We've got an order from a supplier of classroom sets who wants a drawing robot car to put in their own coding boxes, about 3,000 a year. It's a small desk car that pupils build themselves. It drives about, draws with a whiteboard marker and has a loader scoop at the front for small things like an eraser or a marble. They use the micro:bit V2 in all their lessons, so it has to plug in (card 51.6 x 42 x 1.6 mm, 40 contacts at 1.27 mm), stay visible with its buttons in reach, and pull out again. Their marker is 132 mm long. The barrel is 16 mm across and starts 31 mm above the nib, and the nose is 13.5 mm at most.

The scoop should lift 20 g at least 150 mm above the desk. I'd like 0.3 m/s or better, and a pen circle no wider than 100 mm when the car spins on the spot. With the scoop down and no marker it must fit a tray space 190 long, 100 wide and 135 high, and weigh under 450 g with batteries. Kids will lean on it, so allow 50 N down on the roof or the marker holder, and 20 N knocks: sideways on the marker holder and the top of the body, head-on into the lowered scoop. It shouldn't fall over when a pupil's code starts or reverses abruptly, even with a load up.

Pupils assemble it with ordinary hand tools, no glue or soldering, and change the batteries with no tools at all. Use is indoors and dry. We have laser cutters, routers, a small mill, drill presses, printers and a sheet-metal bench here, and regular suppliers for moulding, turned parts, circuit boards and catalogue hardware.

---

**What the desk and the pupils ask**

Three jobs share one small car: driving, drawing and lifting. The lift needs little torque. The hands are the heavy load: 50 N is about fifteen times the car's own weight. The 20 N head-on push matters most for the scoop, because it acts at desk height, well below the arm's pivot.

**Where the pen goes**

A marker on the axle line would turn on its nib and draw true corners. But the two wheel servos reach 18.4 mm inward from side plates 60 mm apart, which leaves 23.2 mm between them. A 16 mm marker fits there, but a cage with posts round it does not, and the marker would also pass through the battery board and the roof.

So the marker stands in a cage on a tail, 41 mm behind the axle. A spin draws an 82 mm circle, inside the 100 mm allowed. Pupils must allow for that offset in their code.

The marker slides freely and its own weight presses the nib. The upper ring has a 16.5 mm bore for the barrel and the lower ring 14.5 mm for the nose. When the car is lifted, the barrel drops 10.5 mm and rests on the lower ring.

**Two wheels and a ball under the nose**

Two driven wheels steer by speed difference, and a 12 mm ball caster sits 44 mm ahead of the axle. A caster behind would share the tail with the pen, and the loader would pull the nose down. The price of the front caster is that nothing rolls behind the axle, so a hard start lifts the nose. The bare tail would land only after 14 degrees. A turned acetal skid under its end, 2.5 mm above the desk, stops the car after 2.6 degrees. The cage's rear screw holds it, with the head sunk 2.2 mm so that only acetal touches the desk.

Continuous-rotation 9 g servos drive 60 mm wheels directly. At 130 rpm that is 130/60 x π x 0.06 = 0.41 m/s unloaded on 6 V. Stall torque of 0.15 N m at 30 mm radius gives 5 N per tyre, more than the whole car weighs, so grip is the limit.

**An arm that goes round the wheel**

The arms run in the same width as the tyres, which keeps the car 90 mm wide. A straight lever from the pivot, 78 mm above the desk, to the rear of the scoop would pass 34 mm from the axle centre. With a 30 mm tyre that leaves 4 mm for half the lever's width. The arm therefore runs forward first and then drops ahead of the wheel. Lowered, its closest point is the 11 mm root radius, 7 mm above the tyre; overhead, the arm's heel passes about 5.5 mm from it.

The arm assembly weighs about 51 g, centred 80 mm out, and the load sits about 115 mm out. At the horizontal the torque is (0.051 x 80 + 0.020 x 115) x 9.81 = 63 mN m. The servo stalls at 160 mN m on 6 V, and at about 128 on cells run down to 4.8 V.

One servo drives the right arm through a cross horn. The left arm turns on a brass sleeve, 12 mm long through 11 mm of plates, so the lock nut tightens on the sleeve and cannot pinch them. A 77 mm crossbar of stock standoffs ties the arms together.

**Keeping a bump out of the gears**

A 20 N push at the lip acts 78 mm below the pivot: 1.56 N m, ten times the servo's stall torque. The lowered crossbar therefore rests on a chin at the front of each side plate. With a lever of about 70 mm the chins take 22 N between them. A push on the raised arm still turns the servo backwards.

**Getting under a load and keeping it**

The lowered scoop floor is a 12 degree ramp. Its underside is bevelled by the same angle to a lip that lies on the desk, 1 mm thick and rounded at 0.4 mm. A 0.1 mm edge would get under a load more easily, but it could cut a pupil. The floor is ABS, because so thin a lip would chip in acrylic, and the arms' cheeks guard its corners. The back leans 30 degrees over the floor. After 120 degrees of lift it still slopes 12 degrees towards the floor, so a marble stays in the corner between them, 171 mm up.

On a plain ramp a marble would roll out again unless the arm lifted at once. Six 10 mm holes therefore stand in a row 15 mm behind the lip. A 16 mm marble sinks 1.8 mm into one and stays there up to a slope of 39 degrees, whose sine is 5/8. When the arm has tipped the floor that far back, the marble rolls into the corner.

**Flat plates that pupils can close**

The body, arms and cage are thirteen plates, nearly all 3 mm. Moulding would need a tool for almost every one. At 3,000 cars a year laser cutting suits them better, and changing a hole needs only a new file.

The acrylic is extruded, 2.85 to 3.15 mm thick, which keeps 0.1 to 0.4 mm of play in 3.25 mm slots. Slot corners have 0.5 mm reliefs. Cross plates stop 0.15 to 0.3 mm short of each side plate, so three 60 mm brass ties alone set the width. The 1 mm cross in the rear wall, the bevel under the lip and the lip's rounding are routed, and the horn's pilot holes are drilled in a jig.

**Power and the controller**

Three stalled servos draw 3 x 0.65 = 1.95 A. Two AA cells with a step-up converter would have to give 3.9 A at 3 V before losses. Four AAA cells feed the servos directly at 4.8 to 6 V, through a 2 A resettable fuse, a polarity guard and a 3 A slide switch. A regulator gives the controller 3.3 V. Controller and lamps can add 0.4 A, which takes a full stall past the fuse's 2 A; fuse size and the cells' sag must be worked out before release. Fuse, guard and regulator are not drawn.

The controller stands in an edge socket at the open front, display forward. All servo cases are on the body, so no lead crosses a joint. The leads run under the nose tie and plug in below the board's front edge.

**Building it and changing cells**

Caster, cage, skid and board posts go on the base first. The left side plate gets its servo, ties and arm. Base, rear wall and roof stand in its slots and the right side plate closes the box. The loader and wheels follow. The carrier board, which arrives soldered with its cell holder and ribbon on it, slides in from the front, and a straight driver reaches its four screws with the body closed. Plugs, cells and controller come last. To change cells, pull out the controller, then a ribbon that lifts all four.

**Check against the brief**

- Space: met. 170 long, 90 wide and 119 high against 190, 100 and 135, scoop down and marker out.
- Mass: 340 g estimated against 450 g; to be weighed.
- Marker fit and pen circle: met, 82 mm.
- Lift: height and torque met, 20 g to 171 mm against 150, with a stall torque of twice what is needed even on low cells. Holding a long eraser is open, see below.
- Speed: 0.41 m/s unloaded on fresh cells and about 0.33 at 4.8 V, against 0.3 asked; loaded speed to be tested, and if it falls short the servos must be faster.
- 50 N on the roof: 50 x 60/4 over a 34 x 3 mm section gives 15 MPa, against about 70 at which acrylic breaks. The wheels then put about 25 N each on the servos' plastic bushes, 3 mm outside their faces; to be tested.
- 50 N on the marker holder: the car rocks back onto the skid under its tail. If the body is held, 50 x 19.5 over the 39 x 3 mm tail root gives 17 MPa. The base's rear tabs then press about 35 N on each of the 1.7 mm deep strips under their slots; to be tested.
- 20 N sideways on the marker holder: 20 x 36 in torsion gives about 6 MPa at the tail root. Joints to be tested.
- 20 N sideways on the body: about 21 MPa at the root of the highest tooth, before the notch's stress concentration, and I estimate 42 MPa at the roof slots. This is the thinnest margin in the acrylic; to be tested.
- 20 N into the lowered scoop: the chins keep it off the servo's gears. Whether the 1 mm lip survives it, the lip's wear and its edge against fingers are to be tested.
- Not falling over: met by the sums below, to be tested with a load up. I estimate that the nose lifts at 4.7 m/s² with the arm down and at 1.9 with a load overhead. The supplied code ramps to full speed over 0.35 s, which is 1.2 m/s². A pupil who bypasses the ramp, or switches suddenly from backward to forward, puts the car on its skid. With a load overhead its centre of mass is then about 11 mm ahead of the axle and 69 mm up, and the skid touches 54 mm behind the axle. To go over takes 9.81 x (11 + 54)/69 = 9.2 m/s², which the tyres cannot give, because by then they carry nothing. In a sudden stop, or a switch from forward to backward, the caster does the same at 9.81 x (44 - 13)/68 = 4.5 m/s². A level arm puts the centre of mass about 29 mm ahead and 50 up and lowers that to 2.9 m/s², but there too the tyres lose their grip first. The skid may scrape on an uneven desk.
- Picking up: flat-sided things should stay put. A marble settles in the row of holes, and a pupil takes it out by hand after the arm is lowered. Each hole is narrower than an eraser, so that the eraser slides across, but its corner may still catch. Both loads also meet a 1 mm step at the lip and may be pushed along instead of climbing it, and a fast marble may roll across the holes. The step and the holes' size and place are to be tested with both. At full lift the floor leans 18 degrees past upright, and a long eraser pushed in end-on can tip off the 26 mm back. The lift must end at 102 degrees, with the floor upright and the corner 159 mm up.
- Controller access, hand tools only, and cells without tools: met. The socket has 40 contacts at 1.27 mm, and the lowered scoop's back ends about 32 mm up, below the card. Pupils only push parts together and screw them; card and cells pull out by hand.
- 3,000 a year: suits laser cutting, stock hardware and one small turned piece; not costed.

design.py (build123d, millimetres) builds the pieces and their assembly, and ends with product, the parts list, where each made piece names the folder of its shop programs. Its other words: bodies: what moves as one, the first standing still; joins: how the copies of a body hold; joints: a tree, each at 0 in the pose drawn; holds_by: the pair that keeps a setting, or hand, or load; stops: copies that meet at the end of a range; rolls: how it runs on the floor; cables: drawn only; order: each copy with the way it comes from, and how far; show: about six seconds of the product at work; slack: loose by nature, but captive; along: threaded on before the wire is fixed; carries: the load of its use; yearly: how many are made in a year; spec: the ratings, loads, sizes and flows of such a product; drives: what moves each axis; tools: tool points with their payload. Part 1 of 2:

FILE: design.py
"""Desk Bit drawing car: a laser-cut acrylic micro:bit robot with two wheel servos, a loader arm and a marker cage."""
from math import cos, radians, sin, tan

from build123d import *

# The axle lies along x at y = 0 and the nose points to +y. Pairs are (y, z); a third number is a corner radius.

# Sheet and its joints
SHEET = 3  # extruded acrylic to ISO 7823-2, 2.85 to 3.15
PLAY = 0.25  # of a tab in its slot: 0.1 on the thickest sheet, 0.4 on the thinnest
RELIEF_R = 0.5  # in the corners of every slot
SHOULDER_GAP = 0.15  # at each side of a cross plate, so that the standoffs alone set the width
TAB_LEAD = 0.5
M3_HOLE, M2_HOLE = 3.3, 2.3
TIE = 60
INSIDE = TIE / 2
OUTSIDE = INSIDE + SHEET

# Axes
AXLE = (0, 30)
PIVOT = (2, 78)
ARM_RANGE = (0, 120)  # of the servo's 180, from the crossbar on the chins and the lip on the table to the scoop overhead
ARM_DROP = 12  # below the pose in which the scoop's floor is level

# Side plates
SILL = 12.5
CREST = [(5, 101.5, 14), (-13, 119.5, 1.5), (-15.5, 117, 1.5), (-8, 107, 1), (-18, 113, 1.4), (-20, 110, 1.4),
         (-14, 106, 0.6), (-24, 108.5, 1.4), (-25.5, 105, 1.4), (-18.5, 102.5, 0.6)]
# The lowered arm's crossbar lies on the chin, so that a bump on the scoop goes into the side plates and past the servo's gears
NOSE = [(62, SILL, 4), (70, 19, 4), (53, 83, 10), (23, 86.5, 4), (20, 98, 5)]  # chin and step behind the arm
SIDE_OUTLINE = [(-25, SILL, 1), *NOSE, *CREST]
TIES = [(-5.5, 93), (-5.5, 62), (44.5, 24.5)]

# Base, with the tail for the cage
BASE_Z = 14.5
BASE_TOP = BASE_Z + SHEET
BASE_REAR, BASE_FRONT = -21.5, 63
BASE_TABS = [(-20, -14), (38, 48)]
NUT_NOTCH_Y, NUT_NOTCH = -7.5, (6, 8)  # lets pliers reach the wheel servos' rear nuts from below
PLUG_NOTCH = (17, 9.5)  # under the servo plugs
TAIL_END, TAIL_END_W, TAIL_ROOT_W = -56, 20, 39
TAIL_ROOT_R, CORNER_R = 9, 2

# Rear wall, leaning forward, with a tab at each corner
WALL_FOOT = (-21, 20)
WALL_LEAN, WALL_H, WALL_GAP = 4, 80, 0.3
WALL_INNER_FOOT = (WALL_FOOT[0] + SHEET * cos(radians(WALL_LEAN)), WALL_FOOT[1] - SHEET * sin(radians(WALL_LEAN)))
WALL_TABS = [(0, 5), (WALL_H - 5, WALL_H)]
CROSS_AT, CROSS_LONG, CROSS_ANGLES = 40, 14, (45, -45)
CROSS_WIDE = 1  # routed, the width of the smallest cutter

# Top plate, sloping down to the front
TOP_REAR = (-17, 101.7)
TOP_SLOPE, TOP_LONG = 16, 34
TOP_TABS = [(22, 32)]  # ahead of the crest, whose root stays whole

# Marker cage, for the kit's whiteboard marker. It stands on its nib; its barrel begins 31 higher, and only its nose enters the lower ring
MARKER_BARREL, MARKER_NOSE = 16, 13.5
PEN_Y = -41
RING_D, UPPER_BORE, LOWER_BORE = 30, MARKER_BARREL + 0.5, MARKER_NOSE + 1
TAIL_BORE = LOWER_BORE + 0.6  # wider than the ring above it, so that the nose finds no ledge
POST, POST_CIRCLE = 30, 23.5
POSTS = [(POST_CIRCLE / 2 * cos(radians(a)), POST_CIRCLE / 2 * sin(radians(a))) for a in (30, 150, 270)]
POST_Z = BASE_TOP + SHEET
UPPER_RING_Z = POST_Z + POST
# Skid on the cage's rear screw, 2.5 above the table. It catches the car when a hard start lifts the nose
SKID_D, SKID, SKID_R = 8, 12, 0.8
SKID_SEAT, SKID_BORE, SKID_SCREW = 8, 6, 20  # the screw's head is sunk, so that only the skid touches the table

# Arms, about the pivot, with the scoop's floor level
CROSSBAR_PARTS = (12, 30, 35)
ARM_IN = sum(CROSSBAR_PARTS) / 2
ARM_OUT = ARM_IN + SHEET
ROOT_R = 11
SCOOP_Z, SCOOP_REAR, SCOOP_LIP = -55.1, 78, 125.3  # underside and ends of the scoop's floor
LIP_LAND, LIP_R = 1, 0.4  # bevelled underneath by ARM_DROP, the lowered lip lies flat on the table; a thinner one could cut a finger
BEVEL_LONG = (SHEET - LIP_LAND) / tan(radians(ARM_DROP))
BACK_Y, BACK_H, BACK_LEAN = 81, 26, 30  # leaning over the floor, the back still rises 12 degrees with the scoop overhead
BACK_FOOT = (BACK_Y, SCOOP_Z + SHEET)
FLOOR_TABS, BACK_TABS = [(2, 15)], [(6, 20)]
MARBLE_Y, MARBLE_HOLES, MARBLE_HOLE, MARBLE_PITCH = 110, 6, 10, 12  # a 16 mm marble settles in one, an eraser slides across
CROSSBAR = (79, -38)
CHEEK = [(72, -36, 20), (75, -59.5, 3), (92, -59.5, 10), (125, -52, 1.5), (124, -47, 2), (98, -26, 6), (80.5, -26, 4)]  # guards the lip's corners
# Root, beam and leg
ARM_OUTLINE = [(-ROOT_R, 0, 0), (ROOT_R, 0, 0), (ROOT_R, 10, 7), (52.5, 5.5, 4), *CHEEK, (61, 16, 12), (-ROOT_R, 23, 17)]
DISC_D, DISC = 20, 2.5
PIVOT_PLAY = (ARM_IN - OUTSIDE - 2 * DISC) / 3
# The left arm turns on a sleeve. The lock nut tightens on it and can't pinch the plates
SLEEVE_D, SLEEVE_BORE, SLEEVE, PIVOT_SCREW = 4, 3.2, 12, 18
SLEEVE_OUT = ARM_OUT + PIVOT_PLAY
PIVOT_HOLE = SLEEVE_D + PLAY

# 9 g servo, from its output axis and the outer face of its lugs
SERVO_L, SERVO_W, SERVO_DEEP, SERVO_PROUD = 23, 12, 18.4, 4.2
SERVO_MID = (SERVO_L - SERVO_W) / 2
LUG_SPAN, LUG_PITCH, LUG = 32.5, 28.5, 2.5
LUG_HOLES = [SERVO_MID - LUG_PITCH / 2, SERVO_MID + LUG_PITCH / 2]
BOSS_D, BOSS_TOP = 11.6, 8
SPLINE_D, SPLINE_ROOT, SPLINE_TEETH, SPLINE_TOP, SPLINE_PLAY = 4.8, 4.3, 20, 11.2, 0.1
SOCKET_DEEP, SPLINE_PILOT = 2.9, (1.6, 5.5)
LEAD_EXIT = 16.5
LEAD_X = INSIDE - LEAD_EXIT

# Cross horn
HORN_HUB, HORN, HORN_R, HORN_SCREW_R, HORN_FLOOR = 7, 1.5, 10, 8, 1.2
HORN_SCREW_D, HORN_PILOT = 1.2, 1
HORN_SCREW = 4  # ends inside the arm, 1 clear of the servo's gear cover
HORN_PILOTS = [(HORN_SCREW_R * cos(radians(ARM_DROP + a)), HORN_SCREW_R * sin(radians(ARM_DROP + a))) for a in range(0, 360, 90)]

# Wheel and tyre, from the tyre's middle plane
TYRE_D, TYRE_W, TRACK = 2 * AXLE[1], 8, 82
GROOVES, GROOVE, GROOVE_LONG, SHOULDER_R = 180, 0.4, 5.4, 1
RIM_D, RIM_BORE, RIM_W = 53.6, 47.6, 7.6
RIDGE_W, RIDGE_H = 2, 0.7
WEB, HUB_FLATS_R, HUB_D, HUB_FLOOR, HUB_RECESS = 3, 10, 7.6, 1.7, 5.4
SPOKES, SPOKE_ROOT_W, SPOKE_TIP_W, SPOKE_SLOT_W, SPOKE_SLOT = 5, 6.8, 5.8, 1.6, (11.5, 22.5)
HUB_HOLE_D, HUB_HOLE_CIRCLE = 2.5, 13
DRAFT, BLEND = 1.5, 0.8
HUB_SEAT = INSIDE + SPLINE_TOP - TRACK / 2

# Ball caster
CASTER_Y, CASTER_PITCH, CASTER_BALL, CASTER_CUP, CASTER_FLANGE = 44, 26, 12, 16, 1.5

# Hardware
M3_HEAD, M2_HEAD, HUB_HEAD, HORN_HEAD = (5.2, 1.8), (3.5, 1.3), (4.4, 1.2), (2.4, 0.9)
M3_NUT, M2_NUT, LOCK_NUT = (5.5, 2.4), (4, 1.6), 4
WASHER_D, WASHER_BORE, WASHER = 7, 3.2, 0.5
STANDOFF_AF, STUD, TAPPED = 4.7, 6, 8

# Carrier board and what stands on it, as (x, y)
BOARD_W, BOARD, BOARD_HOLE = 58, 1.6, 3.2
BOARD_REAR, BOARD_FRONT, LEAD_NOTCH = -14.5, 62, (9, 5)
BOARD_POST = 25
BOARD_Z = BASE_TOP + BOARD_POST
BOARD_TOP = BOARD_Z + BOARD
FRONT_ROW = 57.5  # screws, switch and servo headers, where hand and driver reach them
BOARD_SCREWS = [(-24.5, FRONT_ROW), (24.5, FRONT_ROW)]
HOLDER_Y, HOLDER, HOLDER_END, HOLDER_FLOOR, CLIP = 20, (52.5, 48.5, 12.5), 1.5, 1.5, 0.35
HOLDER_SCREW_X, HOLDER_POCKET = 8, 6.5
HOLDER_SCREWS = [(-HOLDER_SCREW_X, HOLDER_Y), (HOLDER_SCREW_X, HOLDER_Y)]  # through holder and board into the rear posts, ahead of the roof
BOARD_POSTS = BOARD_SCREWS + HOLDER_SCREWS
RIBBON_W, RIBBON, RIBBON_TAIL, RIBBON_CHANNEL = 8, 0.15, 30, 11  # it runs under all the cells and lifts them out
CELLS, CELL_D, CELL_L, CELL_PITCH, CELL_Z = 4, 10.3, 44.3, 11.8, 7  # IEC LR03
CELL_BAY = 10.6
CELL_ROWS = [((k - (CELLS - 1) / 2) * CELL_PITCH, -1 if k % 2 else 1) for k in range(CELLS)]  # y, and the way that the plus end points
CELL_PLUS = HOLDER[0] / 2 - HOLDER_END - 0.5
HOLDER_PINS = [(23.5, CELL_ROWS[0][0]), (23.5, CELL_ROWS[-1][0])]  # plus, minus
HOLDER_PEGS = [(-x, y) for x, y in HOLDER_PINS]
SOCKET_Y, SOCKET, SOCKET_FLOOR = 48.3, (57, 7, 11), 3
CONTACTS, CONTACT_PITCH, SOCKET_PEG_X = 40, 1.27, 26.8  # micro:bit edge connector
HEADER_XS = (-4.5, 4.5, 0)  # under the board: left wheel, right wheel, arm
PIN_PITCH, PIN, HEADER_BASE, PLUG_H = 2.54, 0.64, 2.5, 14
SWITCH_X, SWITCH, SWITCH_PITCH, SWITCH_TRAVEL, KNOB = -13, (12.8, 6.6, 6.4), 4.7, 2.4, 3.8
SWITCH_PIN, SWITCH_HOLE = (0.6, 1.2), 1.6
PIN_HOLE, PIN_LONG, PIN_TIP, PEG_HOLE = 1, 2.8, 6, 1.5
CARD = (51.6, 42, 1.6)  # micro:bit V2
GRIP = 0.04  # of spring contacts on a card or a pin
WIRE_D, WIRE_BEND = 1.1, 4.5


# Sketches that several pieces share

def rounded(corners):
    """A polygon through (u, v, radius) with each corner rounded."""
    with BuildSketch(mode=Mode.PRIVATE) as shape:
        with BuildLine():
            Polyline([c[:2] for c in corners], close=True)
        make_face()
        for u, v, radius in corners:
            if radius:
                fillet(shape.vertices().sort_by_distance((u, v, 0))[0], radius)
    return shape.sketch


def tabbed(rear, front, tabs, tip=OUTSIDE, gap=SHOULDER_GAP):
    """A cross plate from rear to front, with tabs on both sides that have a lead-in."""
    with BuildSketch(mode=Mode.PRIVATE) as shape:
        with Locations((0, (rear + front) / 2)):
            Rectangle(2 * (tip - SHEET - gap), front - rear)
        for start, end in tabs:
            with Locations((0, (start + end) / 2)):
                Rectangle(2 * tip, end - start)
        chamfer([v for v in shape.vertices() if abs(v.X) > tip - TAB_LEAD], TAB_LEAD)
    return shape.sketch


def slots(origin, angle, tabs):
    """Slots for a cross plate whose underside leaves origin at that angle, with relieved corners."""
    inset = 1.4 * RELIEF_R
    with BuildSketch(mode=Mode.PRIVATE) as shape:
        with Locations(Location(origin, angle)):
            for start, end in tabs:
                with Locations(((start + end) / 2, SHEET / 2)):
                    Rectangle(end - start + PLAY, SHEET + PLAY)
                    with GridLocations(end - start + PLAY - inset, SHEET + PLAY - inset, 2, 2):
                        Circle(RELIEF_R)
    return shape.sketch


def servo_window(axis):
    """Window and lug holes for a 9 g servo."""
    with BuildSketch(mode=Mode.PRIVATE) as shape:
        with Locations((axis[0] + SERVO_MID, axis[1])):
            RectangleRounded(SERVO_L + 2 * PLAY, SERVO_W + 2 * PLAY, RELIEF_R)
            with GridLocations(LUG_PITCH, 0, 2, 1):
                Circle(M2_HOLE / 2)
    return shape.sketch


def notch(at, across, along):
    """A notch with round corners, centred on an edge."""
    with BuildSketch(mode=Mode.PRIVATE) as shape:
        with Locations(at):
            RectangleRounded(across, along, CORNER_R)
    return shape.sketch


def spline(play=0):
    """The 20-tooth, 4.8 mm output spline of a 9 g servo."""
    with BuildSketch(mode=Mode.PRIVATE) as shape:
        radii = [(SPLINE_D + play) / 2, (SPLINE_ROOT + play) / 2] * SPLINE_TEETH
        Polygon(*[Vector(r, 0).rotate(Axis.Z, k * 180 / SPLINE_TEETH) for k, r in enumerate(radii)], align=None)
    return shape.sketch


UP = (Align.CENTER, Align.CENTER, Align.MIN)
DOWN = (Align.CENTER, Align.CENTER, Align.MAX)


# Laser-cut sheet, each piece in its flat

def side_plate(right):
    with BuildPart() as plate:
        with BuildSketch():
            add(rounded(SIDE_OUTLINE))
            add(slots((0, BASE_Z), 0, BASE_TABS), mode=Mode.SUBTRACT)
            add(slots(TOP_REAR, -TOP_SLOPE, TOP_TABS), mode=Mode.SUBTRACT)
            add(slots(WALL_INNER_FOOT, 90 - WALL_LEAN, WALL_TABS), mode=Mode.SUBTRACT)
            for axis in (AXLE, PIVOT) if right else (AXLE,):
                add(servo_window(axis), mode=Mode.SUBTRACT)
            with Locations(*TIES):
                Circle(M3_HOLE / 2, mode=Mode.SUBTRACT)
            if not right:
                with Locations(PIVOT):
                    Circle(PIVOT_HOLE / 2, mode=Mode.SUBTRACT)
        extrude(amount=SHEET)
    return plate.part


def make_left_side():
    return side_plate(right=False)


def make_right_side():
    return side_plate(right=True)


def make_base():
    with BuildPart() as base:
        with BuildSketch() as flat:
            add(tabbed(BASE_REAR, BASE_FRONT, BASE_TABS))
            Polygon((-TAIL_END_W / 2, TAIL_END), (TAIL_END_W / 2, TAIL_END), (TAIL_ROOT_W / 2, BASE_REAR), (-TAIL_ROOT_W / 2, BASE_REAR), align=None)
            fillet(flat.vertices().group_by(Axis.Y)[1].sort_by(Axis.X)[1:3], TAIL_ROOT_R)
            fillet(flat.vertices().group_by(Axis.Y)[0] + flat.vertices().group_by(Axis.Y)[-1], CORNER_R)
            for x in (-INSIDE, INSIDE):
                add(notch((x, NUT_NOTCH_Y), 2 * NUT_NOTCH[0], NUT_NOTCH[1]), mode=Mode.SUBTRACT)
            add(notch((0, BASE_FRONT), PLUG_NOTCH[0], 2 * PLUG_NOTCH[1]), mode=Mode.SUBTRACT)
            with Locations(*BOARD_POSTS):
                Circle(M3_HOLE / 2, mode=Mode.SUBTRACT)
            with Locations((0, PEN_Y)):
                Circle(TAIL_BORE / 2, mode=Mode.SUBTRACT)
                with Locations(*POSTS):
                    Circle(M3_HOLE / 2, mode=Mode.SUBTRACT)
            with Locations((0, CASTER_Y)), GridLocations(CASTER_PITCH, 0, 2, 1):
                Circle(M3_HOLE / 2, mode=Mode.SUBTRACT)
        extrude(amount=SHEET)
    return base.part


def make_rear_wall():
    with BuildPart() as wall:
        with BuildSketch():
            add(tabbed(0, WALL_H, WALL_TABS, gap=WALL_GAP))
            with Locations((0, CROSS_AT)):
                for angle in CROSS_ANGLES:
                    SlotOverall(CROSS_LONG, CROSS_WIDE, rotation=angle, mode=Mode.SUBTRACT)
        extrude(amount=SHEET)
    return wall.part


def make_top_plate():
    with BuildPart() as plate:
        extrude(tabbed(0, TOP_LONG, TOP_TABS), SHEET, dir=(0, 0, 1))
    return plate.part


def cage_ring(bore):
    with BuildPart() as ring:
        with BuildSketch():
            Circle(RING_D / 2)
            Circle(bore / 2, mode=Mode.SUBTRACT)
            with Locations(*POSTS):
                Circle(M3_HOLE / 2, mode=Mode.SUBTRACT)
        extrude(amount=SHEET)
    return ring.part


def make_upper_ring():
    return cage_ring(UPPER_BORE)


def make_lower_ring():
    return cage_ring(LOWER_BORE)


def arm_plate(hub_hole):
    with BuildPart() as arm:
        with BuildSketch():
            add(rounded(ARM_OUTLINE))
            Circle(ROOT_R)
            Circle(hub_hole / 2, mode=Mode.SUBTRACT)
            with Locations(CROSSBAR):
                Circle(M3_HOLE / 2, mode=Mode.SUBTRACT)
            add(slots((SCOOP_REAR, SCOOP_Z), 0, FLOOR_TABS), mode=Mode.SUBTRACT)
            add(slots(BACK_FOOT, 90 - BACK_LEAN, BACK_TABS), mode=Mode.SUBTRACT)
        extrude(amount=SHEET)
    return arm.part


def make_left_arm():
    return arm_plate(PIVOT_HOLE)


def make_right_arm():
    with BuildPart() as arm:
        add(arm_plate(HORN_HUB + PLAY))
        with Locations(*HORN_PILOTS):
            Hole(HORN_PILOT / 2)
    return arm.part


def make_pivot_disc():
    with BuildPart() as disc:
        Cylinder(DISC_D / 2, DISC, align=UP)
        Hole(PIVOT_HOLE / 2)
    return disc.part


def scoop_blank():
    """The floor as it leaves the laser."""
    with BuildPart() as plate:
        with BuildSketch() as flat:
            add(tabbed(0, SCOOP_LIP - SCOOP_REAR, FLOOR_TABS, ARM_OUT))
            fillet(flat.vertices().group_by(Axis.Y)[-1], CORNER_R)
            with Locations((0, MARBLE_Y - SCOOP_REAR)), GridLocations(MARBLE_PITCH, 0, MARBLE_HOLES, 1):
                Circle(MARBLE_HOLE / 2, mode=Mode.SUBTRACT)
        extrude(amount=SHEET)
    return plate.part


def make_scoop_floor():
    lip = SCOOP_LIP - SCOOP_REAR
    with BuildPart() as plate:
        add(scoop_blank())
        with BuildSketch(Plane.YZ.offset(-ARM_OUT)) as section:  # bevelled under a round lip
            Polygon((0, 0), (lip - BEVEL_LONG, 0), (lip, SHEET - LIP_LAND), (lip, SHEET), (0, SHEET), align=None)
            fillet(section.vertices().group_by(Axis.X)[-1], LIP_R)
        extrude(amount=2 * ARM_OUT, mode=Mode.INTERSECT)
    return plate.part


def make_scoop_back():
    with BuildPart() as plate:
        extrude(tabbed(PLAY, BACK_H, BACK_TABS, ARM_OUT), SHEET, dir=(0, 0, 1))
    return plate.part


# Turned

def make_skid():
    """Its origin is the middle of the face against the tail."""
    with BuildPart() as skid:
        Cylinder(SKID_D / 2, SKID, align=UP)
        fillet(skid.edges().sort_by(Axis.Z)[-1], SKID_R)
        with Locations((0, 0, SKID)):
            CounterBoreHole(M3_HOLE / 2, SKID_BORE / 2, SKID - SKID_SEAT)
    return skid.part


# Carrier board

def make_carrier_board():
    with BuildPart() as board:
        with BuildSketch():
            with Locations((0, (BOARD_REAR + BOARD_FRONT) / 2)):
                RectangleRounded(BOARD_W, BOARD_FRONT - BOARD_REAR, CORNER_R)
            add(notch((0, BOARD_REAR), LEAD_NOTCH[0], 2 * LEAD_NOTCH[1]), mode=Mode.SUBTRACT)  # for the arm servo's lead
        extrude(amount=BOARD)
        with Locations(*BOARD_POSTS):
            Hole(BOARD_HOLE / 2)
        with Locations((0, SOCKET_Y)), GridLocations(2 * SOCKET_PEG_X, 0, 2, 1):
            Hole(PEG_HOLE / 2)
        with Locations((0, HOLDER_Y)), Locations(*HOLDER_PEGS):
            Hole(PEG_HOLE / 2)
        with Locations((0, HOLDER_Y)), Locations(*HOLDER_PINS):
            Hole(PIN_HOLE / 2)
        with Locations(*[(x, FRONT_ROW) for x in HEADER_XS]), GridLocations(0, PIN_PITCH, 1, 3):
            Hole(PIN_HOLE / 2)
        with Locations((SWITCH_X, FRONT_ROW)), GridLocations(SWITCH_PITCH, 0, 3, 1):
            Hole(SWITCH_HOLE / 2)
    return board.part


# Bought units, to the sizes that their kinds are sold in

def make_servo_case():
    with BuildPart() as case:
        with BuildSketch(Plane.XY.offset(-SERVO_DEEP)), Locations((SERVO_MID, 0)):
            RectangleRounded(SERVO_L, SERVO_W, 0.6)
        extrude(amount=SERVO_DEEP + SERVO_PROUD)
        with BuildSketch(), Locations((SERVO_MID, 0)):  # lugs
            RectangleRounded(LUG_SPAN, SERVO_W - 0.4, 1)
            with GridLocations(LUG_PITCH, 0, 2, 1):
                Circle(M2_HOLE / 2, mode=Mode.SUBTRACT)
            with GridLocations(LUG_SPAN - 1, 0, 2, 1):
                Rectangle(2, 1.1, mode=Mode.SUBTRACT)
        extrude(amount=-LUG)
        with BuildSketch(Plane.XY.offset(SERVO_PROUD)):  # cover over the output gear and the idler pin
            Circle(BOSS_D / 2)
            with Locations((6, 0)):
                Circle(2.8)
        extrude(amount=BOSS_TOP - SERVO_PROUD)
        fillet(case.faces().sort_by(Axis.Z)[-1].edges(), 0.4)
        with BuildSketch(Plane.XY.offset(-LUG - 1), Plane.XY.offset(-SERVO_DEEP + 4)), Locations((SERVO_MID, 0)):  # seams of the three shells
            Rectangle(SERVO_L + 1, SERVO_W + 1)
            RectangleRounded(SERVO_L - 0.4, SERVO_W - 0.4, 0.5, mode=Mode.SUBTRACT)
        extrude(amount=0.2, mode=Mode.SUBTRACT)
        with Locations((SERVO_MID, 0, -SERVO_DEEP)), GridLocations(SERVO_L - 3.6, SERVO_W - 3.6, 2, 2):  # case screws
            Cylinder(1.1, 0.5, align=UP, mode=Mode.SUBTRACT)
        with Locations((-SERVO_W / 2, 0, -LEAD_EXIT)):
            Box(1, 3.8, 1.4, mode=Mode.SUBTRACT)
        with Locations((0, 0, SERVO_PROUD - 0.1)):  # room of the output gear, and its bush
            Cylinder(4.9, 2.7, align=UP, mode=Mode.SUBTRACT)
            Cylinder(SPLINE_D / 2 + 0.05, BOSS_TOP, align=UP, mode=Mode.SUBTRACT)
    return case.part


def make_servo_output():
    with BuildPart() as output:
        with Locations((0, 0, SERVO_PROUD)):
            Cylinder(4.7, 2.5, align=UP)
            Cylinder(SPLINE_D / 2, BOSS_TOP - SERVO_PROUD, align=UP)
        with BuildSketch(Plane.XY.offset(BOSS_TOP)):
            add(spline())
        extrude(amount=SPLINE_TOP - BOSS_TOP)
        with Locations((0, 0, SPLINE_TOP)):
            Hole(SPLINE_PILOT[0] / 2, SPLINE_PILOT[1])
    return output.part


def make_horn():
    seat = INSIDE + SPLINE_TOP - ARM_OUT
    with BuildPart() as horn:
        with BuildSketch():
            Circle(HORN_HUB / 2)
            with PolarLocations(0, 4):
                Polygon((0, -2.6), (HORN_SCREW_R, -2), (HORN_SCREW_R, 2), (0, 2.6), align=None)
            with PolarLocations(HORN_SCREW_R, 4):
                Circle(HORN_R - HORN_SCREW_R)
                Circle(HORN_SCREW_D / 2 + 0.05, mode=Mode.SUBTRACT)
            with PolarLocations(HORN_SCREW_R - 2.5, 4):
                Circle(0.5, mode=Mode.SUBTRACT)
        extrude(amount=HORN)
        Cylinder(HORN_HUB / 2, SOCKET_DEEP - seat, align=DOWN)
        chamfer(horn.edges().sort_by(Axis.Z)[0], 0.3)
        with BuildSketch(Plane.XY.offset(seat)):
            add(spline(SPLINE_PLAY))
        extrude(amount=-SOCKET_DEEP, mode=Mode.SUBTRACT)
        with Locations((0, 0, HORN)):
            CounterBoreHole(M2_HOLE / 2, HUB_HEAD[0] / 2 + 0.2, HORN - seat - HORN_FLOOR)
    return horn.part


def make_wheel():
    lean = RIM_W / 2 * tan(radians(DRAFT))
    seat, bore, reach = RIM_D / 2, RIM_BORE / 2, RIM_BORE / 2 + 1
    with BuildPart() as wheel:
        with BuildSketch(Plane.XZ):  # rim, with a ridge that keeps the tyre on
            Polygon((bore, 0), (seat + RIDGE_H, 0), (seat + RIDGE_H - lean, RIDGE_W / 2), (seat, RIDGE_W / 2),
                    (seat - lean, RIM_W / 2), (bore + lean, RIM_W / 2), align=None)
            mirror(about=Plane.XZ)
        revolve(axis=Axis.Z)
        chamfer([e for e in wheel.edges() if abs(e.center().Z) > RIM_W / 2 - 0.01], 0.3)
        fillet([e for e in wheel.edges().filter_by(GeomType.CIRCLE) if abs(e.radius - seat) < 0.01], BLEND / 2)
        with BuildSketch():  # five-sided hub and twin spokes
            RegularPolygon(HUB_FLATS_R, SPOKES, major_radius=False)
            with PolarLocations(0, SPOKES):
                Polygon((0, -SPOKE_ROOT_W / 2), (reach, -SPOKE_TIP_W / 2), (reach, SPOKE_TIP_W / 2), (0, SPOKE_ROOT_W / 2), align=None)
        extrude(amount=WEB, taper=DRAFT)
        fillet([e for e in wheel.edges() if abs(e.bounding_box().size.Z - WEB) < 0.01 and e.length < WEB + 0.1], BLEND)
        with BuildSketch():
            with PolarLocations(sum(SPOKE_SLOT) / 2, SPOKES):
                SlotOverall(SPOKE_SLOT[1] - SPOKE_SLOT[0], SPOKE_SLOT_W)
            with PolarLocations(HUB_HOLE_CIRCLE / 2, 4, start_angle=45):
                Circle(HUB_HOLE_D / 2)
        extrude(amount=WEB, taper=-DRAFT, mode=Mode.SUBTRACT)
        with BuildSketch():
            Circle(HUB_D / 2)
        extrude(amount=HUB_SEAT - SOCKET_DEEP, taper=DRAFT)
        fillet([e for e in wheel.edges().filter_by(GeomType.CIRCLE) if abs(e.radius - HUB_D / 2) < 0.01], BLEND)
        with BuildSketch(Plane.XY.offset(HUB_SEAT)):
            add(spline(SPLINE_PLAY))
        extrude(amount=-SOCKET_DEEP, mode=Mode.SUBTRACT)
        with Locations((0, 0, HUB_SEAT - SOCKET_DEEP)):  # lead-in
            Cone(SPLINE_D / 2 + 0.2, SPLINE_ROOT / 2 - 0.1, 0.55, align=UP, mode=Mode.SUBTRACT)
        with Locations((0, 0, WEB)):
            CounterBoreHole(M2_HOLE / 2, HUB_RECESS / 2, WEB - HUB_SEAT - HUB_FLOOR)
        fillet(wheel.edges().filter_by(GeomType.CIRCLE).filter_by(lambda e: abs(e.radius - HUB_RECESS / 2) < 0.01).sort_by(Axis.Z)[0], BLEND / 2)
    return wheel.part


def make_tyre():
    """As it sits on the rim."""
    bore, tread = RIM_D / 2, TYRE_D / 2
    with BuildPart() as tyre:
        with BuildSketch(Plane.XZ) as section:
            with Locations(((bore + tread) / 2, 0)):
                Rectangle(tread - bore, TYRE_W)
            fillet(section.vertices().group_by(Axis.X)[-1], SHOULDER_R)
            chamfer(section.vertices().group_by(Axis.X)[0], 0.4)
            with Locations((bore, 0)):
                Rectangle(2 * RIDGE_H, RIDGE_W + BLEND, mode=Mode.SUBTRACT)
        revolve(axis=Axis.Z)
        with PolarLocations(tread, GROOVES, start_angle=180 / GROOVES):  # ribs between two smooth shoulders
            Box(2 * GROOVE, GROOVE, GROOVE_LONG, mode=Mode.SUBTRACT)
    return tyre.part


def make_caster_cup():
    """Its origin is the centre of the ball."""
    top = BASE_Z - CASTER_BALL / 2
    with BuildPart() as cup:
        with Locations((0, 0, -2.5)):
            Cylinder(CASTER_CUP / 2, top + 2.5, align=UP)
        fillet(cup.edges().sort_by(Axis.Z)[0], 2)
        with BuildSketch(Plane.XY.offset(top)):
            Circle(CASTER_CUP / 2 + 1.5)
            SlotCenterToCenter(CASTER_PITCH, 8)
            with GridLocations(CASTER_PITCH, 0, 2, 1):
                Circle(M3_HOLE / 2, mode=Mode.SUBTRACT)
        extrude(amount=-CASTER_FLANGE)
        Sphere(CASTER_BALL / 2 + 0.05, mode=Mode.SUBTRACT)
    return cup.part


def make_caster_ball():
    with BuildPart() as ball:
        Sphere(CASTER_BALL / 2)
    return ball.part


def make_battery_holder():
    long, wide, high = HOLDER
    with BuildPart() as holder:
        Box(long, wide, high, align=UP)
        fillet(holder.edges().filter_by(Axis.Z), 1)
        with BuildSketch(Plane.YZ), Locations(*[(y, CELL_Z) for y, _ in CELL_ROWS]):  # troughs whose walls close over the cells
            with Locations((0, (CELL_BAY - CELL_D) / 2)):
                Circle(CELL_BAY / 2)
            Rectangle(CELL_D - 2 * CLIP, high, align=(Align.CENTER, Align.MIN))
        extrude(amount=long / 2 - HOLDER_END, both=True, mode=Mode.SUBTRACT)
        with Locations((0, 0, CELL_Z - 2)):  # finger room
            Box(22, wide, high, align=UP, mode=Mode.SUBTRACT)
        with Locations((0, 0, HOLDER_FLOOR)):  # the ribbon's channel, and pockets for two screw heads between the cells
            Box(RIBBON_CHANNEL, wide, high, align=UP, mode=Mode.SUBTRACT)
            with GridLocations(2 * HOLDER_SCREW_X, 0, 2, 1):
                Cylinder(HOLDER_POCKET / 2, high, align=UP, mode=Mode.SUBTRACT)
                Hole(BOARD_HOLE / 2)
        Box(RIBBON_W + 0.5, wide / 2, RIBBON, align=(Align.CENTER, Align.MAX, Align.MIN), mode=Mode.SUBTRACT)  # where its end is pinched
        for y, way in CELL_ROWS:  # stud at the plus end, conical spring at the minus end
            with Locations(Plane((way * CELL_PLUS, y, CELL_Z), z_dir=(way, 0, 0))):
                Cylinder(2, 1, align=UP)
                with Locations((0, 0, -CELL_L)):
                    Cone(3.5, 2, CELL_PLUS + long / 2 - HOLDER_END - CELL_L, align=DOWN)
        with Locations(*HOLDER_PINS):
            Cylinder(0.4, PIN_LONG, align=DOWN)
        with Locations(*HOLDER_PEGS):
            Cylinder(PEG_HOLE / 2 - 0.05, BOARD, align=DOWN)
    return holder.part


def make_pull_ribbon():
    """From under the holder, round its rear edge, under the cells and up behind the controller."""
    rear, front, floor = -HOLDER[1] / 2 - 2 * RIBBON, CELL_ROWS[-1][0] + CELL_BAY / 2 + RIBBON, HOLDER_FLOOR + RIBBON / 2
    with BuildPart() as ribbon:
        with BuildSketch(Plane.YZ):
            with BuildLine() as run:
                FilletPolyline((-2, RIBBON / 2), (rear, RIBBON / 2), (rear, floor), (front, floor), (front, RIBBON_TAIL), radius=2 * RIBBON)
                offset(run.line, RIBBON / 2, side=Side.BOTH)
            make_face()
        extrude(amount=RIBBON_W / 2, both=True)
    return ribbon.part


def make_cell():
    with BuildPart() as cell:
        Cylinder(CELL_D / 2, CELL_L - 1.2, align=UP)
        chamfer(cell.edges().filter_by(GeomType.CIRCLE), 0.4)
        Cylinder(1.85, CELL_L, align=UP)
    return cell.part


def make_edge_socket():
    long, wide, high = SOCKET
    with BuildPart() as socket:
        Box(long, wide, high, align=UP)
        with Locations((0, 0, SOCKET_FLOOR)):
            Box(CARD[0] + 0.4, CARD[2] - GRIP, high, align=UP, mode=Mode.SUBTRACT)
        chamfer(socket.faces().sort_by(Axis.Z)[-1].inner_wires()[0].edges(), 0.7)
        with Locations((0, wide / 2, 0)), GridLocations(CONTACT_PITCH, 0, CONTACTS, 1):  # solder tails
            Box(0.4, 3, 0.25, align=UP)
        with GridLocations(2 * SOCKET_PEG_X, 0, 2, 1):
            Cylinder(PEG_HOLE / 2 - 0.05, BOARD, align=DOWN)
    return socket.part


def make_controller():
    """The micro:bit: its origin is the middle of the contact edge, its display looks to +z."""
    wide, high, thick = CARD
    rings = (-21.6, -11.4, 0, 11.4, 21.6)
    with BuildPart() as card:
        with BuildSketch():
            RectangleRounded(wide, high, 3, align=(Align.CENTER, Align.MIN))
            with Locations(*[(x, 7) for x in rings]):
                Circle(2, mode=Mode.SUBTRACT)
            with Locations(*[(x, -1.5) for x in rings]):
                Circle(2.2, mode=Mode.SUBTRACT)
        extrude(amount=thick / 2, both=True)
        with Locations((0, 21, thick / 2)):
            with GridLocations(4, 4, 5, 5):  # LED matrix
                Box(0.9, 1.7, 0.7, align=UP)
            with GridLocations(40.6, 0, 2, 1):  # buttons A and B
                Box(6, 6, 3, align=UP)
                Cylinder(1.75, 4.3, align=UP)
        # speaker, processor, interface chip, motion sensor, microphone, reset button, battery socket and USB socket
        for x, y, size, turn in [(0, 21, (9, 9, 3), 45), (13.5, 25, (6.5, 6.5, 0.9), 45), (-15.5, 23.5, (5, 5, 0.9), 45),
                                 (16.5, 13, (2, 2, 1), 0), (6.5, 31.5, (3.4, 2.5, 1), 45), (-9.5, 38, (6, 6, 3.5), 0),
                                 (-18.5, 38.5, (8, 6, 5.5), 0), (0, 40.3, (7.5, 5.4, 2.6), 0)]:
            with Locations(Location((x, y, -thick / 2), turn)):
                Box(*size, align=DOWN)
        with Locations((0, high, -thick / 2 - 1.3)):
            Box(6.9, 7, 1.9, mode=Mode.SUBTRACT)
        with Locations((-18.5, high - 1, -thick / 2 - 2.8)):
            Box(6, 7, 3.6, mode=Mode.SUBTRACT)
    return card.part


def make_servo_header():
    with BuildPart() as header:
        Box(3 * PIN_PITCH, PIN_PITCH, HEADER_BASE, align=UP)
        with Locations((0, PIN_PITCH / 2, 0)):  # polarising wall
            Box(2 * PIN_PITCH, 0.9, 8, align=(Align.CENTER, Align.MIN, Align.MIN))
        with Locations((0, 0, -PIN_LONG)), GridLocations(PIN_PITCH, 0, 3, 1):
            Box(PIN, PIN, PIN_LONG + HEADER_BASE + PIN_TIP, align=UP)
    return header.part


def make_servo_plug():
    with BuildPart() as plug:
        Box(3 * PIN_PITCH, PIN_PITCH, PLUG_H, align=UP)
        with Locations((0, -PIN_PITCH / 2, 0)):  # key
            Box(1, 1, 6, align=UP)
        with GridLocations(PIN_PITCH, 0, 3, 1):
            Box(PIN - GRIP, PIN - GRIP, PIN_TIP, align=UP, mode=Mode.SUBTRACT)
        with Locations((0, 0, PLUG_H)), GridLocations(PIN_PITCH, 0, 3, 1):
            Box(1.8, 1.8, PLUG_H - PIN_TIP + 0.5, align=DOWN, mode=Mode.SUBTRACT)
    return plug.part


def make_switch_body():
    with BuildPart() as switch:
        Box(*SWITCH, align=UP)
        with Locations((0, 0, SWITCH[2] - 3)):
            Box(KNOB + 2 + SWITCH_TRAVEL, KNOB + 1.1, 2.2, align=UP, mode=Mode.SUBTRACT)
            Box(KNOB + SWITCH_TRAVEL, KNOB + 0.1, 3, align=UP, mode=Mode.SUBTRACT)
        with GridLocations(SWITCH_PITCH, 0, 3, 1):
            Box(*SWITCH_PIN, PIN_LONG, align=DOWN)
    return switch.part


def make_switch_knob():
    with BuildPart() as knob:
        Box(KNOB + 2, KNOB + 1, 2.15, align=UP)
        Box(KNOB, KNOB, 7.5, align=UP)
    return knob.part


def make_screw(d, length, head):
    """Round head with a cross recess; the origin is under the head."""
    across, high = head
    with BuildPart() as screw:
        with BuildSketch(Plane.XZ):
            with BuildLine():
                Polyline((0, high), (0, -length), (0.38 * d, -length), (d / 2, 0.12 * d - length), (d / 2, 0), (across / 2, 0), (across / 2, 0.35 * high))
                TangentArc((across / 2, 0.35 * high), (0.27 * across, high), tangent=(0, 1))
                Line((0.27 * across, high), (0, high))
            make_face()
        revolve(axis=Axis.Z)
        with BuildSketch(Plane.XZ, Plane.YZ):
            Polygon((-0.26 * across, high), (-0.1 * d, 0.2 * high), (0.1 * d, 0.2 * high), (0.26 * across, high), align=None)
        extrude(amount=0.11 * d, both=True, mode=Mode.SUBTRACT)
    return screw.part


def make_nut(d, size, lock=0):
    flats, high = size
    with BuildPart() as nut:
        with BuildSketch():
            RegularPolygon(flats / 2, 6, major_radius=False)
        extrude(amount=high)
        with BuildSketch(Plane.XZ):
            Polygon((0, 0), (flats / 2, 0), (flats / 2 + 0.6 * high, high / 2), (flats / 2, high), (0, high), align=None)
        revolve(axis=Axis.Z, mode=Mode.INTERSECT)
        if lock:
            Cylinder(flats / 2 - 0.15, lock, align=UP)
            fillet(nut.edges().sort_by(Axis.Z)[-1], 0.5)
        Hole(d / 2)
    return nut.part


def make_wave_washer():
    with BuildPart() as washer:
        Cylinder(WASHER_D / 2, WASHER, align=UP)
        Hole(WASHER_BORE / 2)
    return washer.part


def make_sleeve():
    with BuildPart() as sleeve:
        Cylinder(SLEEVE_D / 2, SLEEVE, align=UP)
        chamfer(sleeve.edges().filter_by(GeomType.CIRCLE), 0.1)
        Hole(SLEEVE_BORE / 2)
    return sleeve.part


def make_standoff(length, stud=False):
    """Brass M3 standoff on z = 0, tapped at its top; its foot is tapped too, or has a stud."""
    with BuildPart() as standoff:
        with BuildSketch():
            RegularPolygon(STANDOFF_AF / 2, 6, major_radius=False)
        extrude(amount=length)
        with Locations((0, 0, length)):
            Cylinder(1.5, TAPPED, align=DOWN, mode=Mode.SUBTRACT)
        if stud:
            Cylinder(1.5, STUD, align=DOWN)
        else:
            Cylinder(1.5, TAPPED, align=UP, mode=Mode.SUBTRACT)
    return standoff.part


# Places

LEFT, RIGHT = -1, 1
SIDES = (LEFT, RIGHT)


def facing(way, x, at=(0, 0)):
    """At (x, y, z), with the piece's z along way * x and its x forward."""
    return Plane((x, *at), x_dir=(0, 1, 0), z_dir=(way, 0, 0)).location


def on_arm(at):
    """Where a point of the arm plates lies with the arm lowered."""
    point = Vector(*PIVOT) + Vector(*at).rotate(Axis.Z, -ARM_DROP)
    return (point.X, point.Y)

SERVOS = [(LEFT, AXLE), (RIGHT, AXLE), (RIGHT, PIVOT)]
LUGS = [(way, (axis[0] + along, axis[1])) for way, axis in SERVOS for along in LUG_HOLES]
CAGE = [(x, PEN_Y + y) for x, y in POSTS]
CASTER_SCREWS = [(way * CASTER_PITCH / 2, CASTER_Y) for way in SIDES]
FLIP = Rot(180, 0, 0)
HANGING = FLIP * Rot(0, 0, 90)

if __name__ == "__main__":
    servo_case, servo_output, wheel, tyre = make_servo_case(), make_servo_output(), make_wheel(), make_tyre()
    tie, post, disc, cell = make_standoff(TIE), make_standoff(POST), make_pivot_disc(), make_cell()
    board_post, header, plug = make_standoff(BOARD_POST), make_servo_header(), make_servo_plug()
    short_screw, middle_screw, long_screw = (make_screw(3, length, M3_HEAD) for length in (6, 8, 12))
    lug_screw, hub_screw, horn_screw = make_screw(2, 10, M2_HEAD), make_screw(2, 6, HUB_HEAD), make_screw(HORN_SCREW_D, HORN_SCREW, HORN_HEAD)
    nut, lug_nut, washer = make_nut(3, M3_NUT), make_nut(2, M2_NUT), make_wave_washer()
    spoke_down = {way: Rot(0, 0, -90 * way) for way in SIDES}
    assembly = Compound(children=[
        facing(RIGHT, -OUTSIDE) * make_left_side(),  # Left side-1
        facing(RIGHT, INSIDE) * make_right_side(),  # Right side-1
        Pos(0, 0, BASE_Z) * make_base(),  # Base-1
        Location((0, *WALL_INNER_FOOT), (90 - WALL_LEAN, 0, 0)) * make_rear_wall(),  # Rear wall-1
        Location((0, *TOP_REAR), (-TOP_SLOPE, 0, 0)) * make_top_plate(),  # Top plate-1
        *[facing(RIGHT, -INSIDE, at) * tie for at in TIES],  # Tie
        *[facing(way, way * OUTSIDE, at) * short_screw for way in SIDES for at in TIES],  # Tie screw
        Pos(0, PEN_Y, BASE_TOP) * make_lower_ring(),  # Lower ring-1
        Pos(0, PEN_Y, UPPER_RING_Z) * make_upper_ring(),  # Upper ring-1
        *[Location((*at, POST_Z), turn) * post for at, turn in zip(CAGE, (30, 0, 30))],  # Cage post
        *[Pos(*at, UPPER_RING_Z + SHEET) * short_screw for at in CAGE],  # Ring screw
        *[Pos(*at, BASE_Z) * FLIP * long_screw for at in CAGE[:2]],  # Tail screw
        Pos(*CAGE[2], BASE_Z) * FLIP * make_skid(),  # Skid-1
        Pos(*CAGE[2], BASE_Z - SKID_SEAT) * FLIP * make_screw(3, SKID_SCREW, M3_HEAD),  # Skid screw-1
        Pos(0, CASTER_Y, CASTER_BALL / 2) * make_caster_cup(),  # Caster cup-1
        Pos(0, CASTER_Y, CASTER_BALL / 2) * make_caster_ball(),  # Caster ball-1
        *[Pos(*at, BASE_Z - CASTER_FLANGE) * FLIP * middle_screw for at in CASTER_SCREWS],  # Caster screw
        *[Pos(*at, BASE_TOP) * washer for at in CASTER_SCREWS],  # Caster washer
        *[Pos(*at, BASE_TOP + WASHER) * nut for at in CASTER_SCREWS],  # Caster nut
        *[facing(way, way * INSIDE, AXLE) * servo_case for way in SIDES],  # Wheel servo
        *[facing(way, way * INSIDE, AXLE) * servo_output for way in SIDES],  # Wheel servo output
        facing(RIGHT, INSIDE, PIVOT) * servo_case,  # Arm servo-1
        facing(RIGHT, INSIDE, PIVOT) * servo_output,  # Arm servo output-1
        *[facing(way, way * OUTSIDE, at) * lug_screw for way, at in LUGS],  # Lug screw
        *[facing(-way, way * (INSIDE - LUG), at) * Rot(0, 0, 30) * lug_nut for way, at in LUGS],  # Lug nut
        *[facing(way, way * TRACK / 2, AXLE) * spoke_down[way] * wheel for way in SIDES],  # Wheel
        *[facing(way, way * TRACK / 2, AXLE) * tyre for way in SIDES],  # Tyre
        *[facing(way, way * (INSIDE + SPLINE_TOP + HUB_FLOOR), AXLE) * hub_screw for way in SIDES],  # Hub screw
        facing(RIGHT, INSIDE + SPLINE_TOP + HORN_FLOOR, PIVOT) * hub_screw,  # Hub screw-3
        facing(RIGHT, -ARM_OUT, PIVOT) * Rot(0, 0, -ARM_DROP) * make_left_arm(),  # Left arm-1
        facing(RIGHT, ARM_IN, PIVOT) * Rot(0, 0, -ARM_DROP) * make_right_arm(),  # Right arm-1
        facing(RIGHT, ARM_OUT, PIVOT) * make_horn(),  # Horn-1
        *[facing(RIGHT, ARM_OUT + HORN, on_arm(at)) * horn_screw for at in HORN_PILOTS],  # Horn screw
        *[facing(LEFT, -OUTSIDE - PIVOT_PLAY - k * (DISC + PIVOT_PLAY), PIVOT) * disc for k in (0, 1)],  # Pivot disc
        facing(RIGHT, -SLEEVE_OUT, PIVOT) * make_sleeve(),  # Pivot sleeve-1
        facing(LEFT, -SLEEVE_OUT, PIVOT) * make_screw(3, PIVOT_SCREW, M3_HEAD),  # Pivot screw-1
        facing(RIGHT, SLEEVE - SLEEVE_OUT, PIVOT) * make_nut(3, M3_NUT, LOCK_NUT),  # Pivot nut-1
        facing(LEFT, CROSSBAR_PARTS[0] - ARM_IN, on_arm(CROSSBAR)) * make_standoff(CROSSBAR_PARTS[0], stud=True),  # Short crossbar-1
        facing(LEFT, ARM_IN - CROSSBAR_PARTS[2], on_arm(CROSSBAR)) * make_standoff(CROSSBAR_PARTS[1], stud=True),  # Middle crossbar-1
        facing(LEFT, ARM_IN, on_arm(CROSSBAR)) * make_standoff(CROSSBAR_PARTS[2]),  # Long crossbar-1
        *[facing(way, way * ARM_OUT, on_arm(CROSSBAR)) * short_screw for way in SIDES],  # Crossbar screw
        Location((0, *on_arm((SCOOP_REAR, SCOOP_Z))), (-ARM_DROP, 0, 0)) * make_scoop_floor(),  # Scoop floor-1
        Location((0, *on_arm(BACK_FOOT)), (90 - BACK_LEAN - ARM_DROP, 0, 0)) * make_scoop_back(),  # Scoop back-1
        Pos(0, 0, BOARD_Z) * make_carrier_board(),  # Carrier board-1
        *[Location((*at, BASE_TOP), 30) * board_post for at in BOARD_POSTS],  # Board post
        *[Pos(*at, BASE_Z) * FLIP * middle_screw for at in BOARD_POSTS],  # Post screw
        *[Pos(*at, BOARD_TOP) * short_screw for at in BOARD_SCREWS],  # Board screw
        *[Pos(*at, BOARD_TOP + HOLDER_FLOOR) * middle_screw for at in HOLDER_SCREWS],  # Holder screw
        Pos(0, HOLDER_Y, BOARD_TOP) * make_battery_holder(),  # Battery holder-1
        Pos(0, HOLDER_Y, BOARD_TOP) * make_pull_ribbon(),  # Pull ribbon-1
        *[facing(way, way * (CELL_PLUS - CELL_L), (HOLDER_Y + y, BOARD_TOP + CELL_Z)) * cell for y, way in CELL_ROWS],  # Cell
        Pos(0, SOCKET_Y, BOARD_TOP) * make_edge_socket(),  # Edge socket-1
        Location((0, SOCKET_Y, BOARD_TOP + SOCKET_FLOOR), (90, 180, 0)) * make_controller(),  # Controller-1
        *[Pos(x, FRONT_ROW, BOARD_Z) * HANGING * header for x in HEADER_XS],  # Servo header
        *[Pos(x, FRONT_ROW, BOARD_Z - HEADER_BASE) * HANGING * plug for x in HEADER_XS],  # Servo plug
        Pos(SWITCH_X, FRONT_ROW, BOARD_TOP) * make_switch_body(),  # Power switch-1
        Pos(SWITCH_X + SWITCH_TRAVEL / 2, FRONT_ROW, BOARD_TOP + SWITCH[2] - 3) * make_switch_knob(),  # Switch knob-1
    ])


def copies(name, *numbers):
    return [f"{name}-{n}" for n in numbers]


def made(name, material="acrylic", finish="#f5d013 plastic"):
    return {name: {"folder": name.lower().replace(" ", "_"), "material": material, "finish": finish}}


def thread(male, d, pitch, start, end):
    return {"male": male, "d": d, "pitch": pitch, "from": [0, 0, start], "to": [0, 0, end]}


def screw(d, length, pitch, kind="round-head screw"):
    return {"bought": f"{kind} M{d}x{length}, cross recess", "material": "steel", "finish": "nickel", "threads": [thread(True, d, pitch, 0, -length)]}


def standoff(length, stud=False):
    foot = thread(True, 3, 0.5, 0, -STUD) if stud else thread(False, 3, 0.5, 0, TAPPED)
    return {"bought": f"hex standoff M3x{length}" + f"+{STUD}" * stud, "material": "brass", "finish": "brass",
            "threads": [foot, thread(False, 3, 0.5, length, length - TAPPED)]}


def servo(name, bought):
    return {name: {"bought": bought, "material": "ABS", "finish": "#14309b plastic", "grams": 8.5},
            f"{name} output": {"bought": bought, "material": "acetal (POM)", "finish": "white plastic", "grams": 0.5}}


def lead(way, axis, lane):
    """Three wires side by side from a servo to its plug: points with their heading and the way that the wires spread."""
    x, y, z, bend = way * LEAD_X, axis[0] - SERVO_W / 2, axis[1], WIRE_BEND
    behind, floor, plug = BOARD_REAR + LEAD_NOTCH[1] / 2, BASE_TOP + 2 * WIRE_D, BOARD_Z - HEADER_BASE - PLUG_H
    halfway = (AXLE[1] + floor) / 2
    route = [((x, y + 0.2, z), (0, -1, 0), (0, 0, -way))]
    if axis == AXLE:  # inward, and forward between the servos and the posts; the right one's takes half a twist
        gap = lane - way
        route += [(((x + gap) / 2, y - bend, z), (-way, 0, 0), (0, 0, -way)), ((gap, y, z), (0, 1, 0), (0, 0, -way)),
                  ((gap, HOLDER_Y, halfway), (0, 1, -0.35), (1, 0, 0) if way == RIGHT else (0, 0, 1))]
    else:  # inward, down behind the tie and through the board's notch
        route += [((lane + bend + 2, behind + 1, z), (-1, 0, 0), (0, 0, -1)), ((lane, behind, z - bend - 2), (0, 0, -1), (1, 0, 0)),
                  ((lane, behind, BOARD_Z - 2 * bend), (0, 0, -1), (1, 0, 0)), ((lane, 0, halfway), (0, 1, -0.2), (1, 0, 0))]
    # under the nose tie, which keeps the leads from the scoop, and up into the plug
    route += [((lane, TIES[2][0] + along, floor), (0, 1, 0), (0, 0, 1)) for along in (-bend - 2, bend)]
    route += [((lane, FRONT_ROW, height), (0, 0, 1), (0, -PIN_PITCH / WIRE_D, 0)) for height in (plug, plug + PLUG_H - PIN_TIP)]
    return [{"d": WIRE_D, "finish": f"{colour} plastic",
             "through": [["body", [p + k * WIRE_D * s for p, s in zip(point, spread)], list(heading)] for point, heading, spread in route]}
            for k, colour in zip((-1, 0, 1), ("brown", "red", "orange"))]


def put(names, way, travel=20):
    return {"put": [names] if isinstance(names, str) else names, "from": list(way), "travel": travel}


FROM_LEFT, FROM_RIGHT, ABOVE, BELOW, BEHIND = (-1, 0, 0), (1, 0, 0), (0, 0, 1), (0, 0, -1), (0, -1, 0)
SWITCH_NAME = "slide switch SS-12D10, 3 A"
CASTER_NAME = "steel ball castor, 12 mm ball"
WHEEL_NAME = "micro servo wheel 60 x 8 with tyre, 20-tooth spline"

product = {
    "name": "Desk Bit drawing robot car for micro:bit",
    "yearly": 3000,
    "pieces": {
        **made("Left side"), **made("Right side"), **made("Base"), **made("Rear wall"), **made("Top plate"),
        **made("Upper ring"), **made("Lower ring"), **made("Left arm"), **made("Right arm"), **made("Pivot disc"),
        **made("Scoop floor", "ABS"),  # its thin lip would chip in acrylic
        **made("Scoop back"), **made("Skid", "acetal (POM)", "white plastic"), **made("Carrier board", "FR4", "black plastic"),
        "Wheel": {"bought": WHEEL_NAME, "material": "ABS", "finish": "black plastic"},
        "Tyre": {"bought": WHEEL_NAME, "material": "rubber NR", "finish": "black rubber"},
        **servo("Wheel servo", "continuous-rotation micro servo 9 g, 4.8 to 6 V, 0.65 A stall"),
        **servo("Arm servo", "180 degree micro servo 9 g, 4.8 to 6 V, 0.65 A stall"),
        "Horn": {"bought": "cross horn, 20-tooth spline", "material": "PA6", "finish": "white plastic"},
        "Caster cup": {"bought": CASTER_NAME, "material": "steel", "finish": "zinc steel", "grams": 7},
        "Caster ball": {"bought": CASTER_NAME, "material": "steel", "finish": "chrome", "grams": 7},
        "Controller": {"bought": "micro:bit V2 controller module, 3.3 V", "material": "FR4", "finish": "black plastic", "grams": 9.6},
        "Edge socket": {"bought": "micro:bit edge connector socket, 40 contacts", "material": "PBT-GF30", "finish": "black plastic", "grams": 6},
        "Battery holder": {"bought": "battery holder 4 x AAA with spring clips, solder pins and two fixing holes", "material": "PP", "finish": "black plastic", "grams": 9},
        "Pull ribbon": {"bought": "woven polyester ribbon 8 mm", "material": "fabric", "finish": "black fabric"},
        "Cell": {"bought": "CELL AAA", "grams": 11},
        "Servo header": {"bought": "pin header connector 1 x 3 with brass terminals, 2.54 mm, polarised, 3 A", "material": "PA6", "finish": "yellow plastic", "grams": 0.2},
        "Servo plug": {"bought": "servo lead connector 1 x 3 with crimp terminals, 2.54 mm, keyed, 3 A", "material": "PA6", "finish": "black plastic", "grams": 0.4},
        "Power switch": {"bought": SWITCH_NAME, "material": "steel", "finish": "nickel", "grams": 1.2},
        "Switch knob": {"bought": SWITCH_NAME, "material": "PA6", "finish": "black plastic", "grams": 0.2},
        "Tie": standoff(TIE), "Cage post": standoff(POST), "Board post": standoff(BOARD_POST),
        "Pivot sleeve": {"bought": f"plain spacer sleeve {SLEEVE_D} x {SLEEVE_BORE} x {SLEEVE}", "material": "brass", "finish": "brass"},
        "Short crossbar": standoff(CROSSBAR_PARTS[0], True), "Middle crossbar": standoff(CROSSBAR_PARTS[1], True), "Long crossbar": standoff(CROSSBAR_PARTS[2]),
        **{name: screw(3, 6, 0.5) for name in ("Tie screw", "Ring screw", "Crossbar screw", "Board screw")},
        **{name: screw(3, 8, 0.5) for name in ("Caster screw", "Post screw", "Holder screw")},
        "Tail screw": screw(3, 12, 0.5), "Skid screw": screw(3, SKID_SCREW, 0.5), "Pivot screw": screw(3, PIVOT_SCREW, 0.5), "Lug screw": screw(2, 10, 0.4),
        "Hub screw": screw(2, 6, -0.6, "tapping screw"), "Horn screw": screw(HORN_SCREW_D, HORN_SCREW, -0.3, "tapping screw"),
        "Caster washer": {"bought": "DIN137 M3"}, "Caster nut": {"bought": "ISO4032 M3"},
        "Lug nut": {"bought": "ISO4032 M2"}, "Pivot nut": {"bought": "ISO10511 M3"},
    },
    "bodies": {
        "body": ["Base-1"],
        "left wheel": ["Wheel-1", "Tyre-1", "Wheel servo output-1", "Hub screw-1"],
        "right wheel": ["Wheel-2", "Tyre-2", "Wheel servo output-2", "Hub screw-2"],
        "arm": ["Right arm-1", "Left arm-1", "Horn-1", "Arm servo output-1", "Hub screw-3", *copies("Horn screw", 1, 2, 3, 4), "Scoop floor-1", "Scoop back-1",
                "Short crossbar-1", "Middle crossbar-1", "Long crossbar-1", *copies("Crossbar screw", 1, 2)],
        "caster ball": ["Caster ball-1"],
        "switch knob": ["Switch knob-1"],
    },
    "joins": [
        ["Pull ribbon-1", "Carrier board-1", "glue"],
        *[[name, "Carrier board-1", "solder"] for name in ("Battery holder-1", "Edge socket-1", "Power switch-1", *copies("Servo header", 1, 2, 3))],
        *[[f"Servo plug-{n}", f"Servo header-{n}", "press"] for n in (1, 2, 3)],  # sprung contacts, pulled off by hand
        *[[f"Cell-{n}", "Battery holder-1", "snap"] for n in range(1, CELLS + 1)],
        ["Controller-1", "Edge socket-1", "press"],  # sprung contacts, pulled out by hand
    ],
    "joints": [
        {"name": "left wheel", "type": "hinge", "on": "body", "moves": "left wheel", "at": [-TRACK / 2, *AXLE], "axis": [-1, 0, 0]},
        {"name": "right wheel", "type": "hinge", "on": "body", "moves": "right wheel", "at": [TRACK / 2, *AXLE], "axis": [-1, 0, 0]},
        {"name": "arm", "type": "hinge", "on": "body", "moves": "arm", "at": [ARM_IN, *PIVOT], "axis": [1, 0, 0], "range": list(ARM_RANGE)},
        {"name": "caster", "type": "ball", "on": "body", "moves": "caster ball", "at": [0, CASTER_Y, CASTER_BALL / 2], "axis": [-1, 0, 0], "slack": True},
        {"name": "power", "type": "slide", "on": "body", "moves": "switch knob", "at": [SWITCH_X, FRONT_ROW, BOARD_TOP + SWITCH[2]], "axis": [-1, 0, 0],
         "range": [0, SWITCH_TRAVEL], "holds_by": ["Power switch-1", "Switch knob-1"]},
    ],
    "stops": [
        *[{"joint": "arm", "at": ARM_RANGE[0], "between": pair} for pair in (["Long crossbar-1", "Right side-1"], ["Short crossbar-1", "Left side-1"])],
        *[{"joint": "power", "at": at, "between": ["Switch knob-1", "Power switch-1"]} for at in (0, SWITCH_TRAVEL)],
    ],
    "rolls": {"along": [0, 1, 0], "wheels": [["left wheel", "Tyre-1"], ["right wheel", "Tyre-2"], ["caster.turn", "Caster ball-1"]]},
    # The program ramps the wheels' pulses over 0.35 s from rest to full speed (1.2 m/s2), so that the caster stays down with the scoop overhead
    "drives": [
        *[{"joint": joint, "by": [f"Wheel servo-{n}", f"Wheel servo output-{n}"], "rated": 0.07, "peak": 0.15, "speed": 780}
          for n, joint in ((1, "left wheel"), (2, "right wheel"))],
        {"joint": "arm", "by": ["Arm servo-1", "Arm servo output-1"], "rated": 0.08, "peak": 0.16, "speed": 500},
    ],
    "carries": [{"on": ["Scoop floor-1"], "newtons": 0.2}],
    "tools": [{"on": "Scoop floor-1", "at": [0, *on_arm(((BACK_Y + SCOOP_LIP) / 2, SCOOP_Z + SHEET))], "payload_kg": 0.02},
              {"on": "Lower ring-1", "at": [0, PEN_Y, 0], "payload_kg": 0.012}],
    # Servo rail: four AAA cells, 4.8 to 6 V, through a 2 A resettable fuse, a polarity guard and the slide switch (3 A); under 2 A with three servos stalled.
    # Logic rail: 3.3 V, 250 mA, from a diode and a regulator on the servo rail, through the edge socket to the micro:bit.
    # Lamp rail: 4 V, 150 mA, from a second regulator, for two RGB lamps on P1.
    # Left wheel servo: J1, pulses from P14. Right wheel servo: J2, P8. Arm servo: J3, P2.
    # Each servo holds its own H-bridge, the arm's its potentiometer too; its lead is ground, supply and pulse, 0.65 A at most.
    # There is no brake, encoder or stop button: the slide switch cuts all three rails.
    "cables": [wire for (way, axis), x in zip(SERVOS, HEADER_XS) for wire in lead(way, axis, x)],
    "order": [
        put("Base-1", ABOVE),
        put(["Caster cup-1", "Caster ball-1"], BELOW), put(copies("Caster screw", 1, 2), BELOW),
        put(copies("Caster washer", 1, 2), ABOVE), put(copies("Caster nut", 1, 2), ABOVE),
        put("Lower ring-1", ABOVE), put(copies("Tail screw", 1, 2), BELOW), put("Skid-1", BELOW), put("Skid screw-1", BELOW, 30), put(copies("Cage post", 1, 2, 3), ABOVE),
        put("Upper ring-1", ABOVE), put(copies("Ring screw", 1, 2, 3), ABOVE),
        put(copies("Post screw", 1, 2, 3, 4), BELOW), put(copies("Board post", 1, 2, 3, 4), ABOVE),
        {"group": "left side", "steps": [
            put("Left side-1", ABOVE), put(["Wheel servo-1", "Wheel servo output-1"], FROM_RIGHT),
            put(copies("Lug screw", 1, 2), FROM_LEFT), put(copies("Lug nut", 1, 2), FROM_RIGHT),
            put(copies("Tie", 1, 2, 3), FROM_RIGHT), put(copies("Tie screw", 1, 2, 3), FROM_LEFT),
            # the sleeve centres discs and arm, and driver and socket both go straight in
            put("Pivot sleeve-1", FROM_LEFT), put("Pivot disc-1", FROM_LEFT), put("Pivot disc-2", FROM_LEFT), put("Left arm-1", FROM_LEFT),
            put("Pivot screw-1", FROM_LEFT), put("Pivot nut-1", FROM_RIGHT)]},
        put("@left side", FROM_LEFT, 100), put("Rear wall-1", FROM_RIGHT, 80), put("Top plate-1", FROM_RIGHT, 80),
        {"group": "right side", "steps": [
            put("Right side-1", ABOVE),
            put(["Wheel servo-2", "Wheel servo output-2"], FROM_LEFT), put(["Arm servo-1", "Arm servo output-1"], FROM_LEFT),
            put(copies("Lug screw", 3, 4, 5, 6), FROM_RIGHT), put(copies("Lug nut", 3, 4, 5, 6), FROM_LEFT)]},
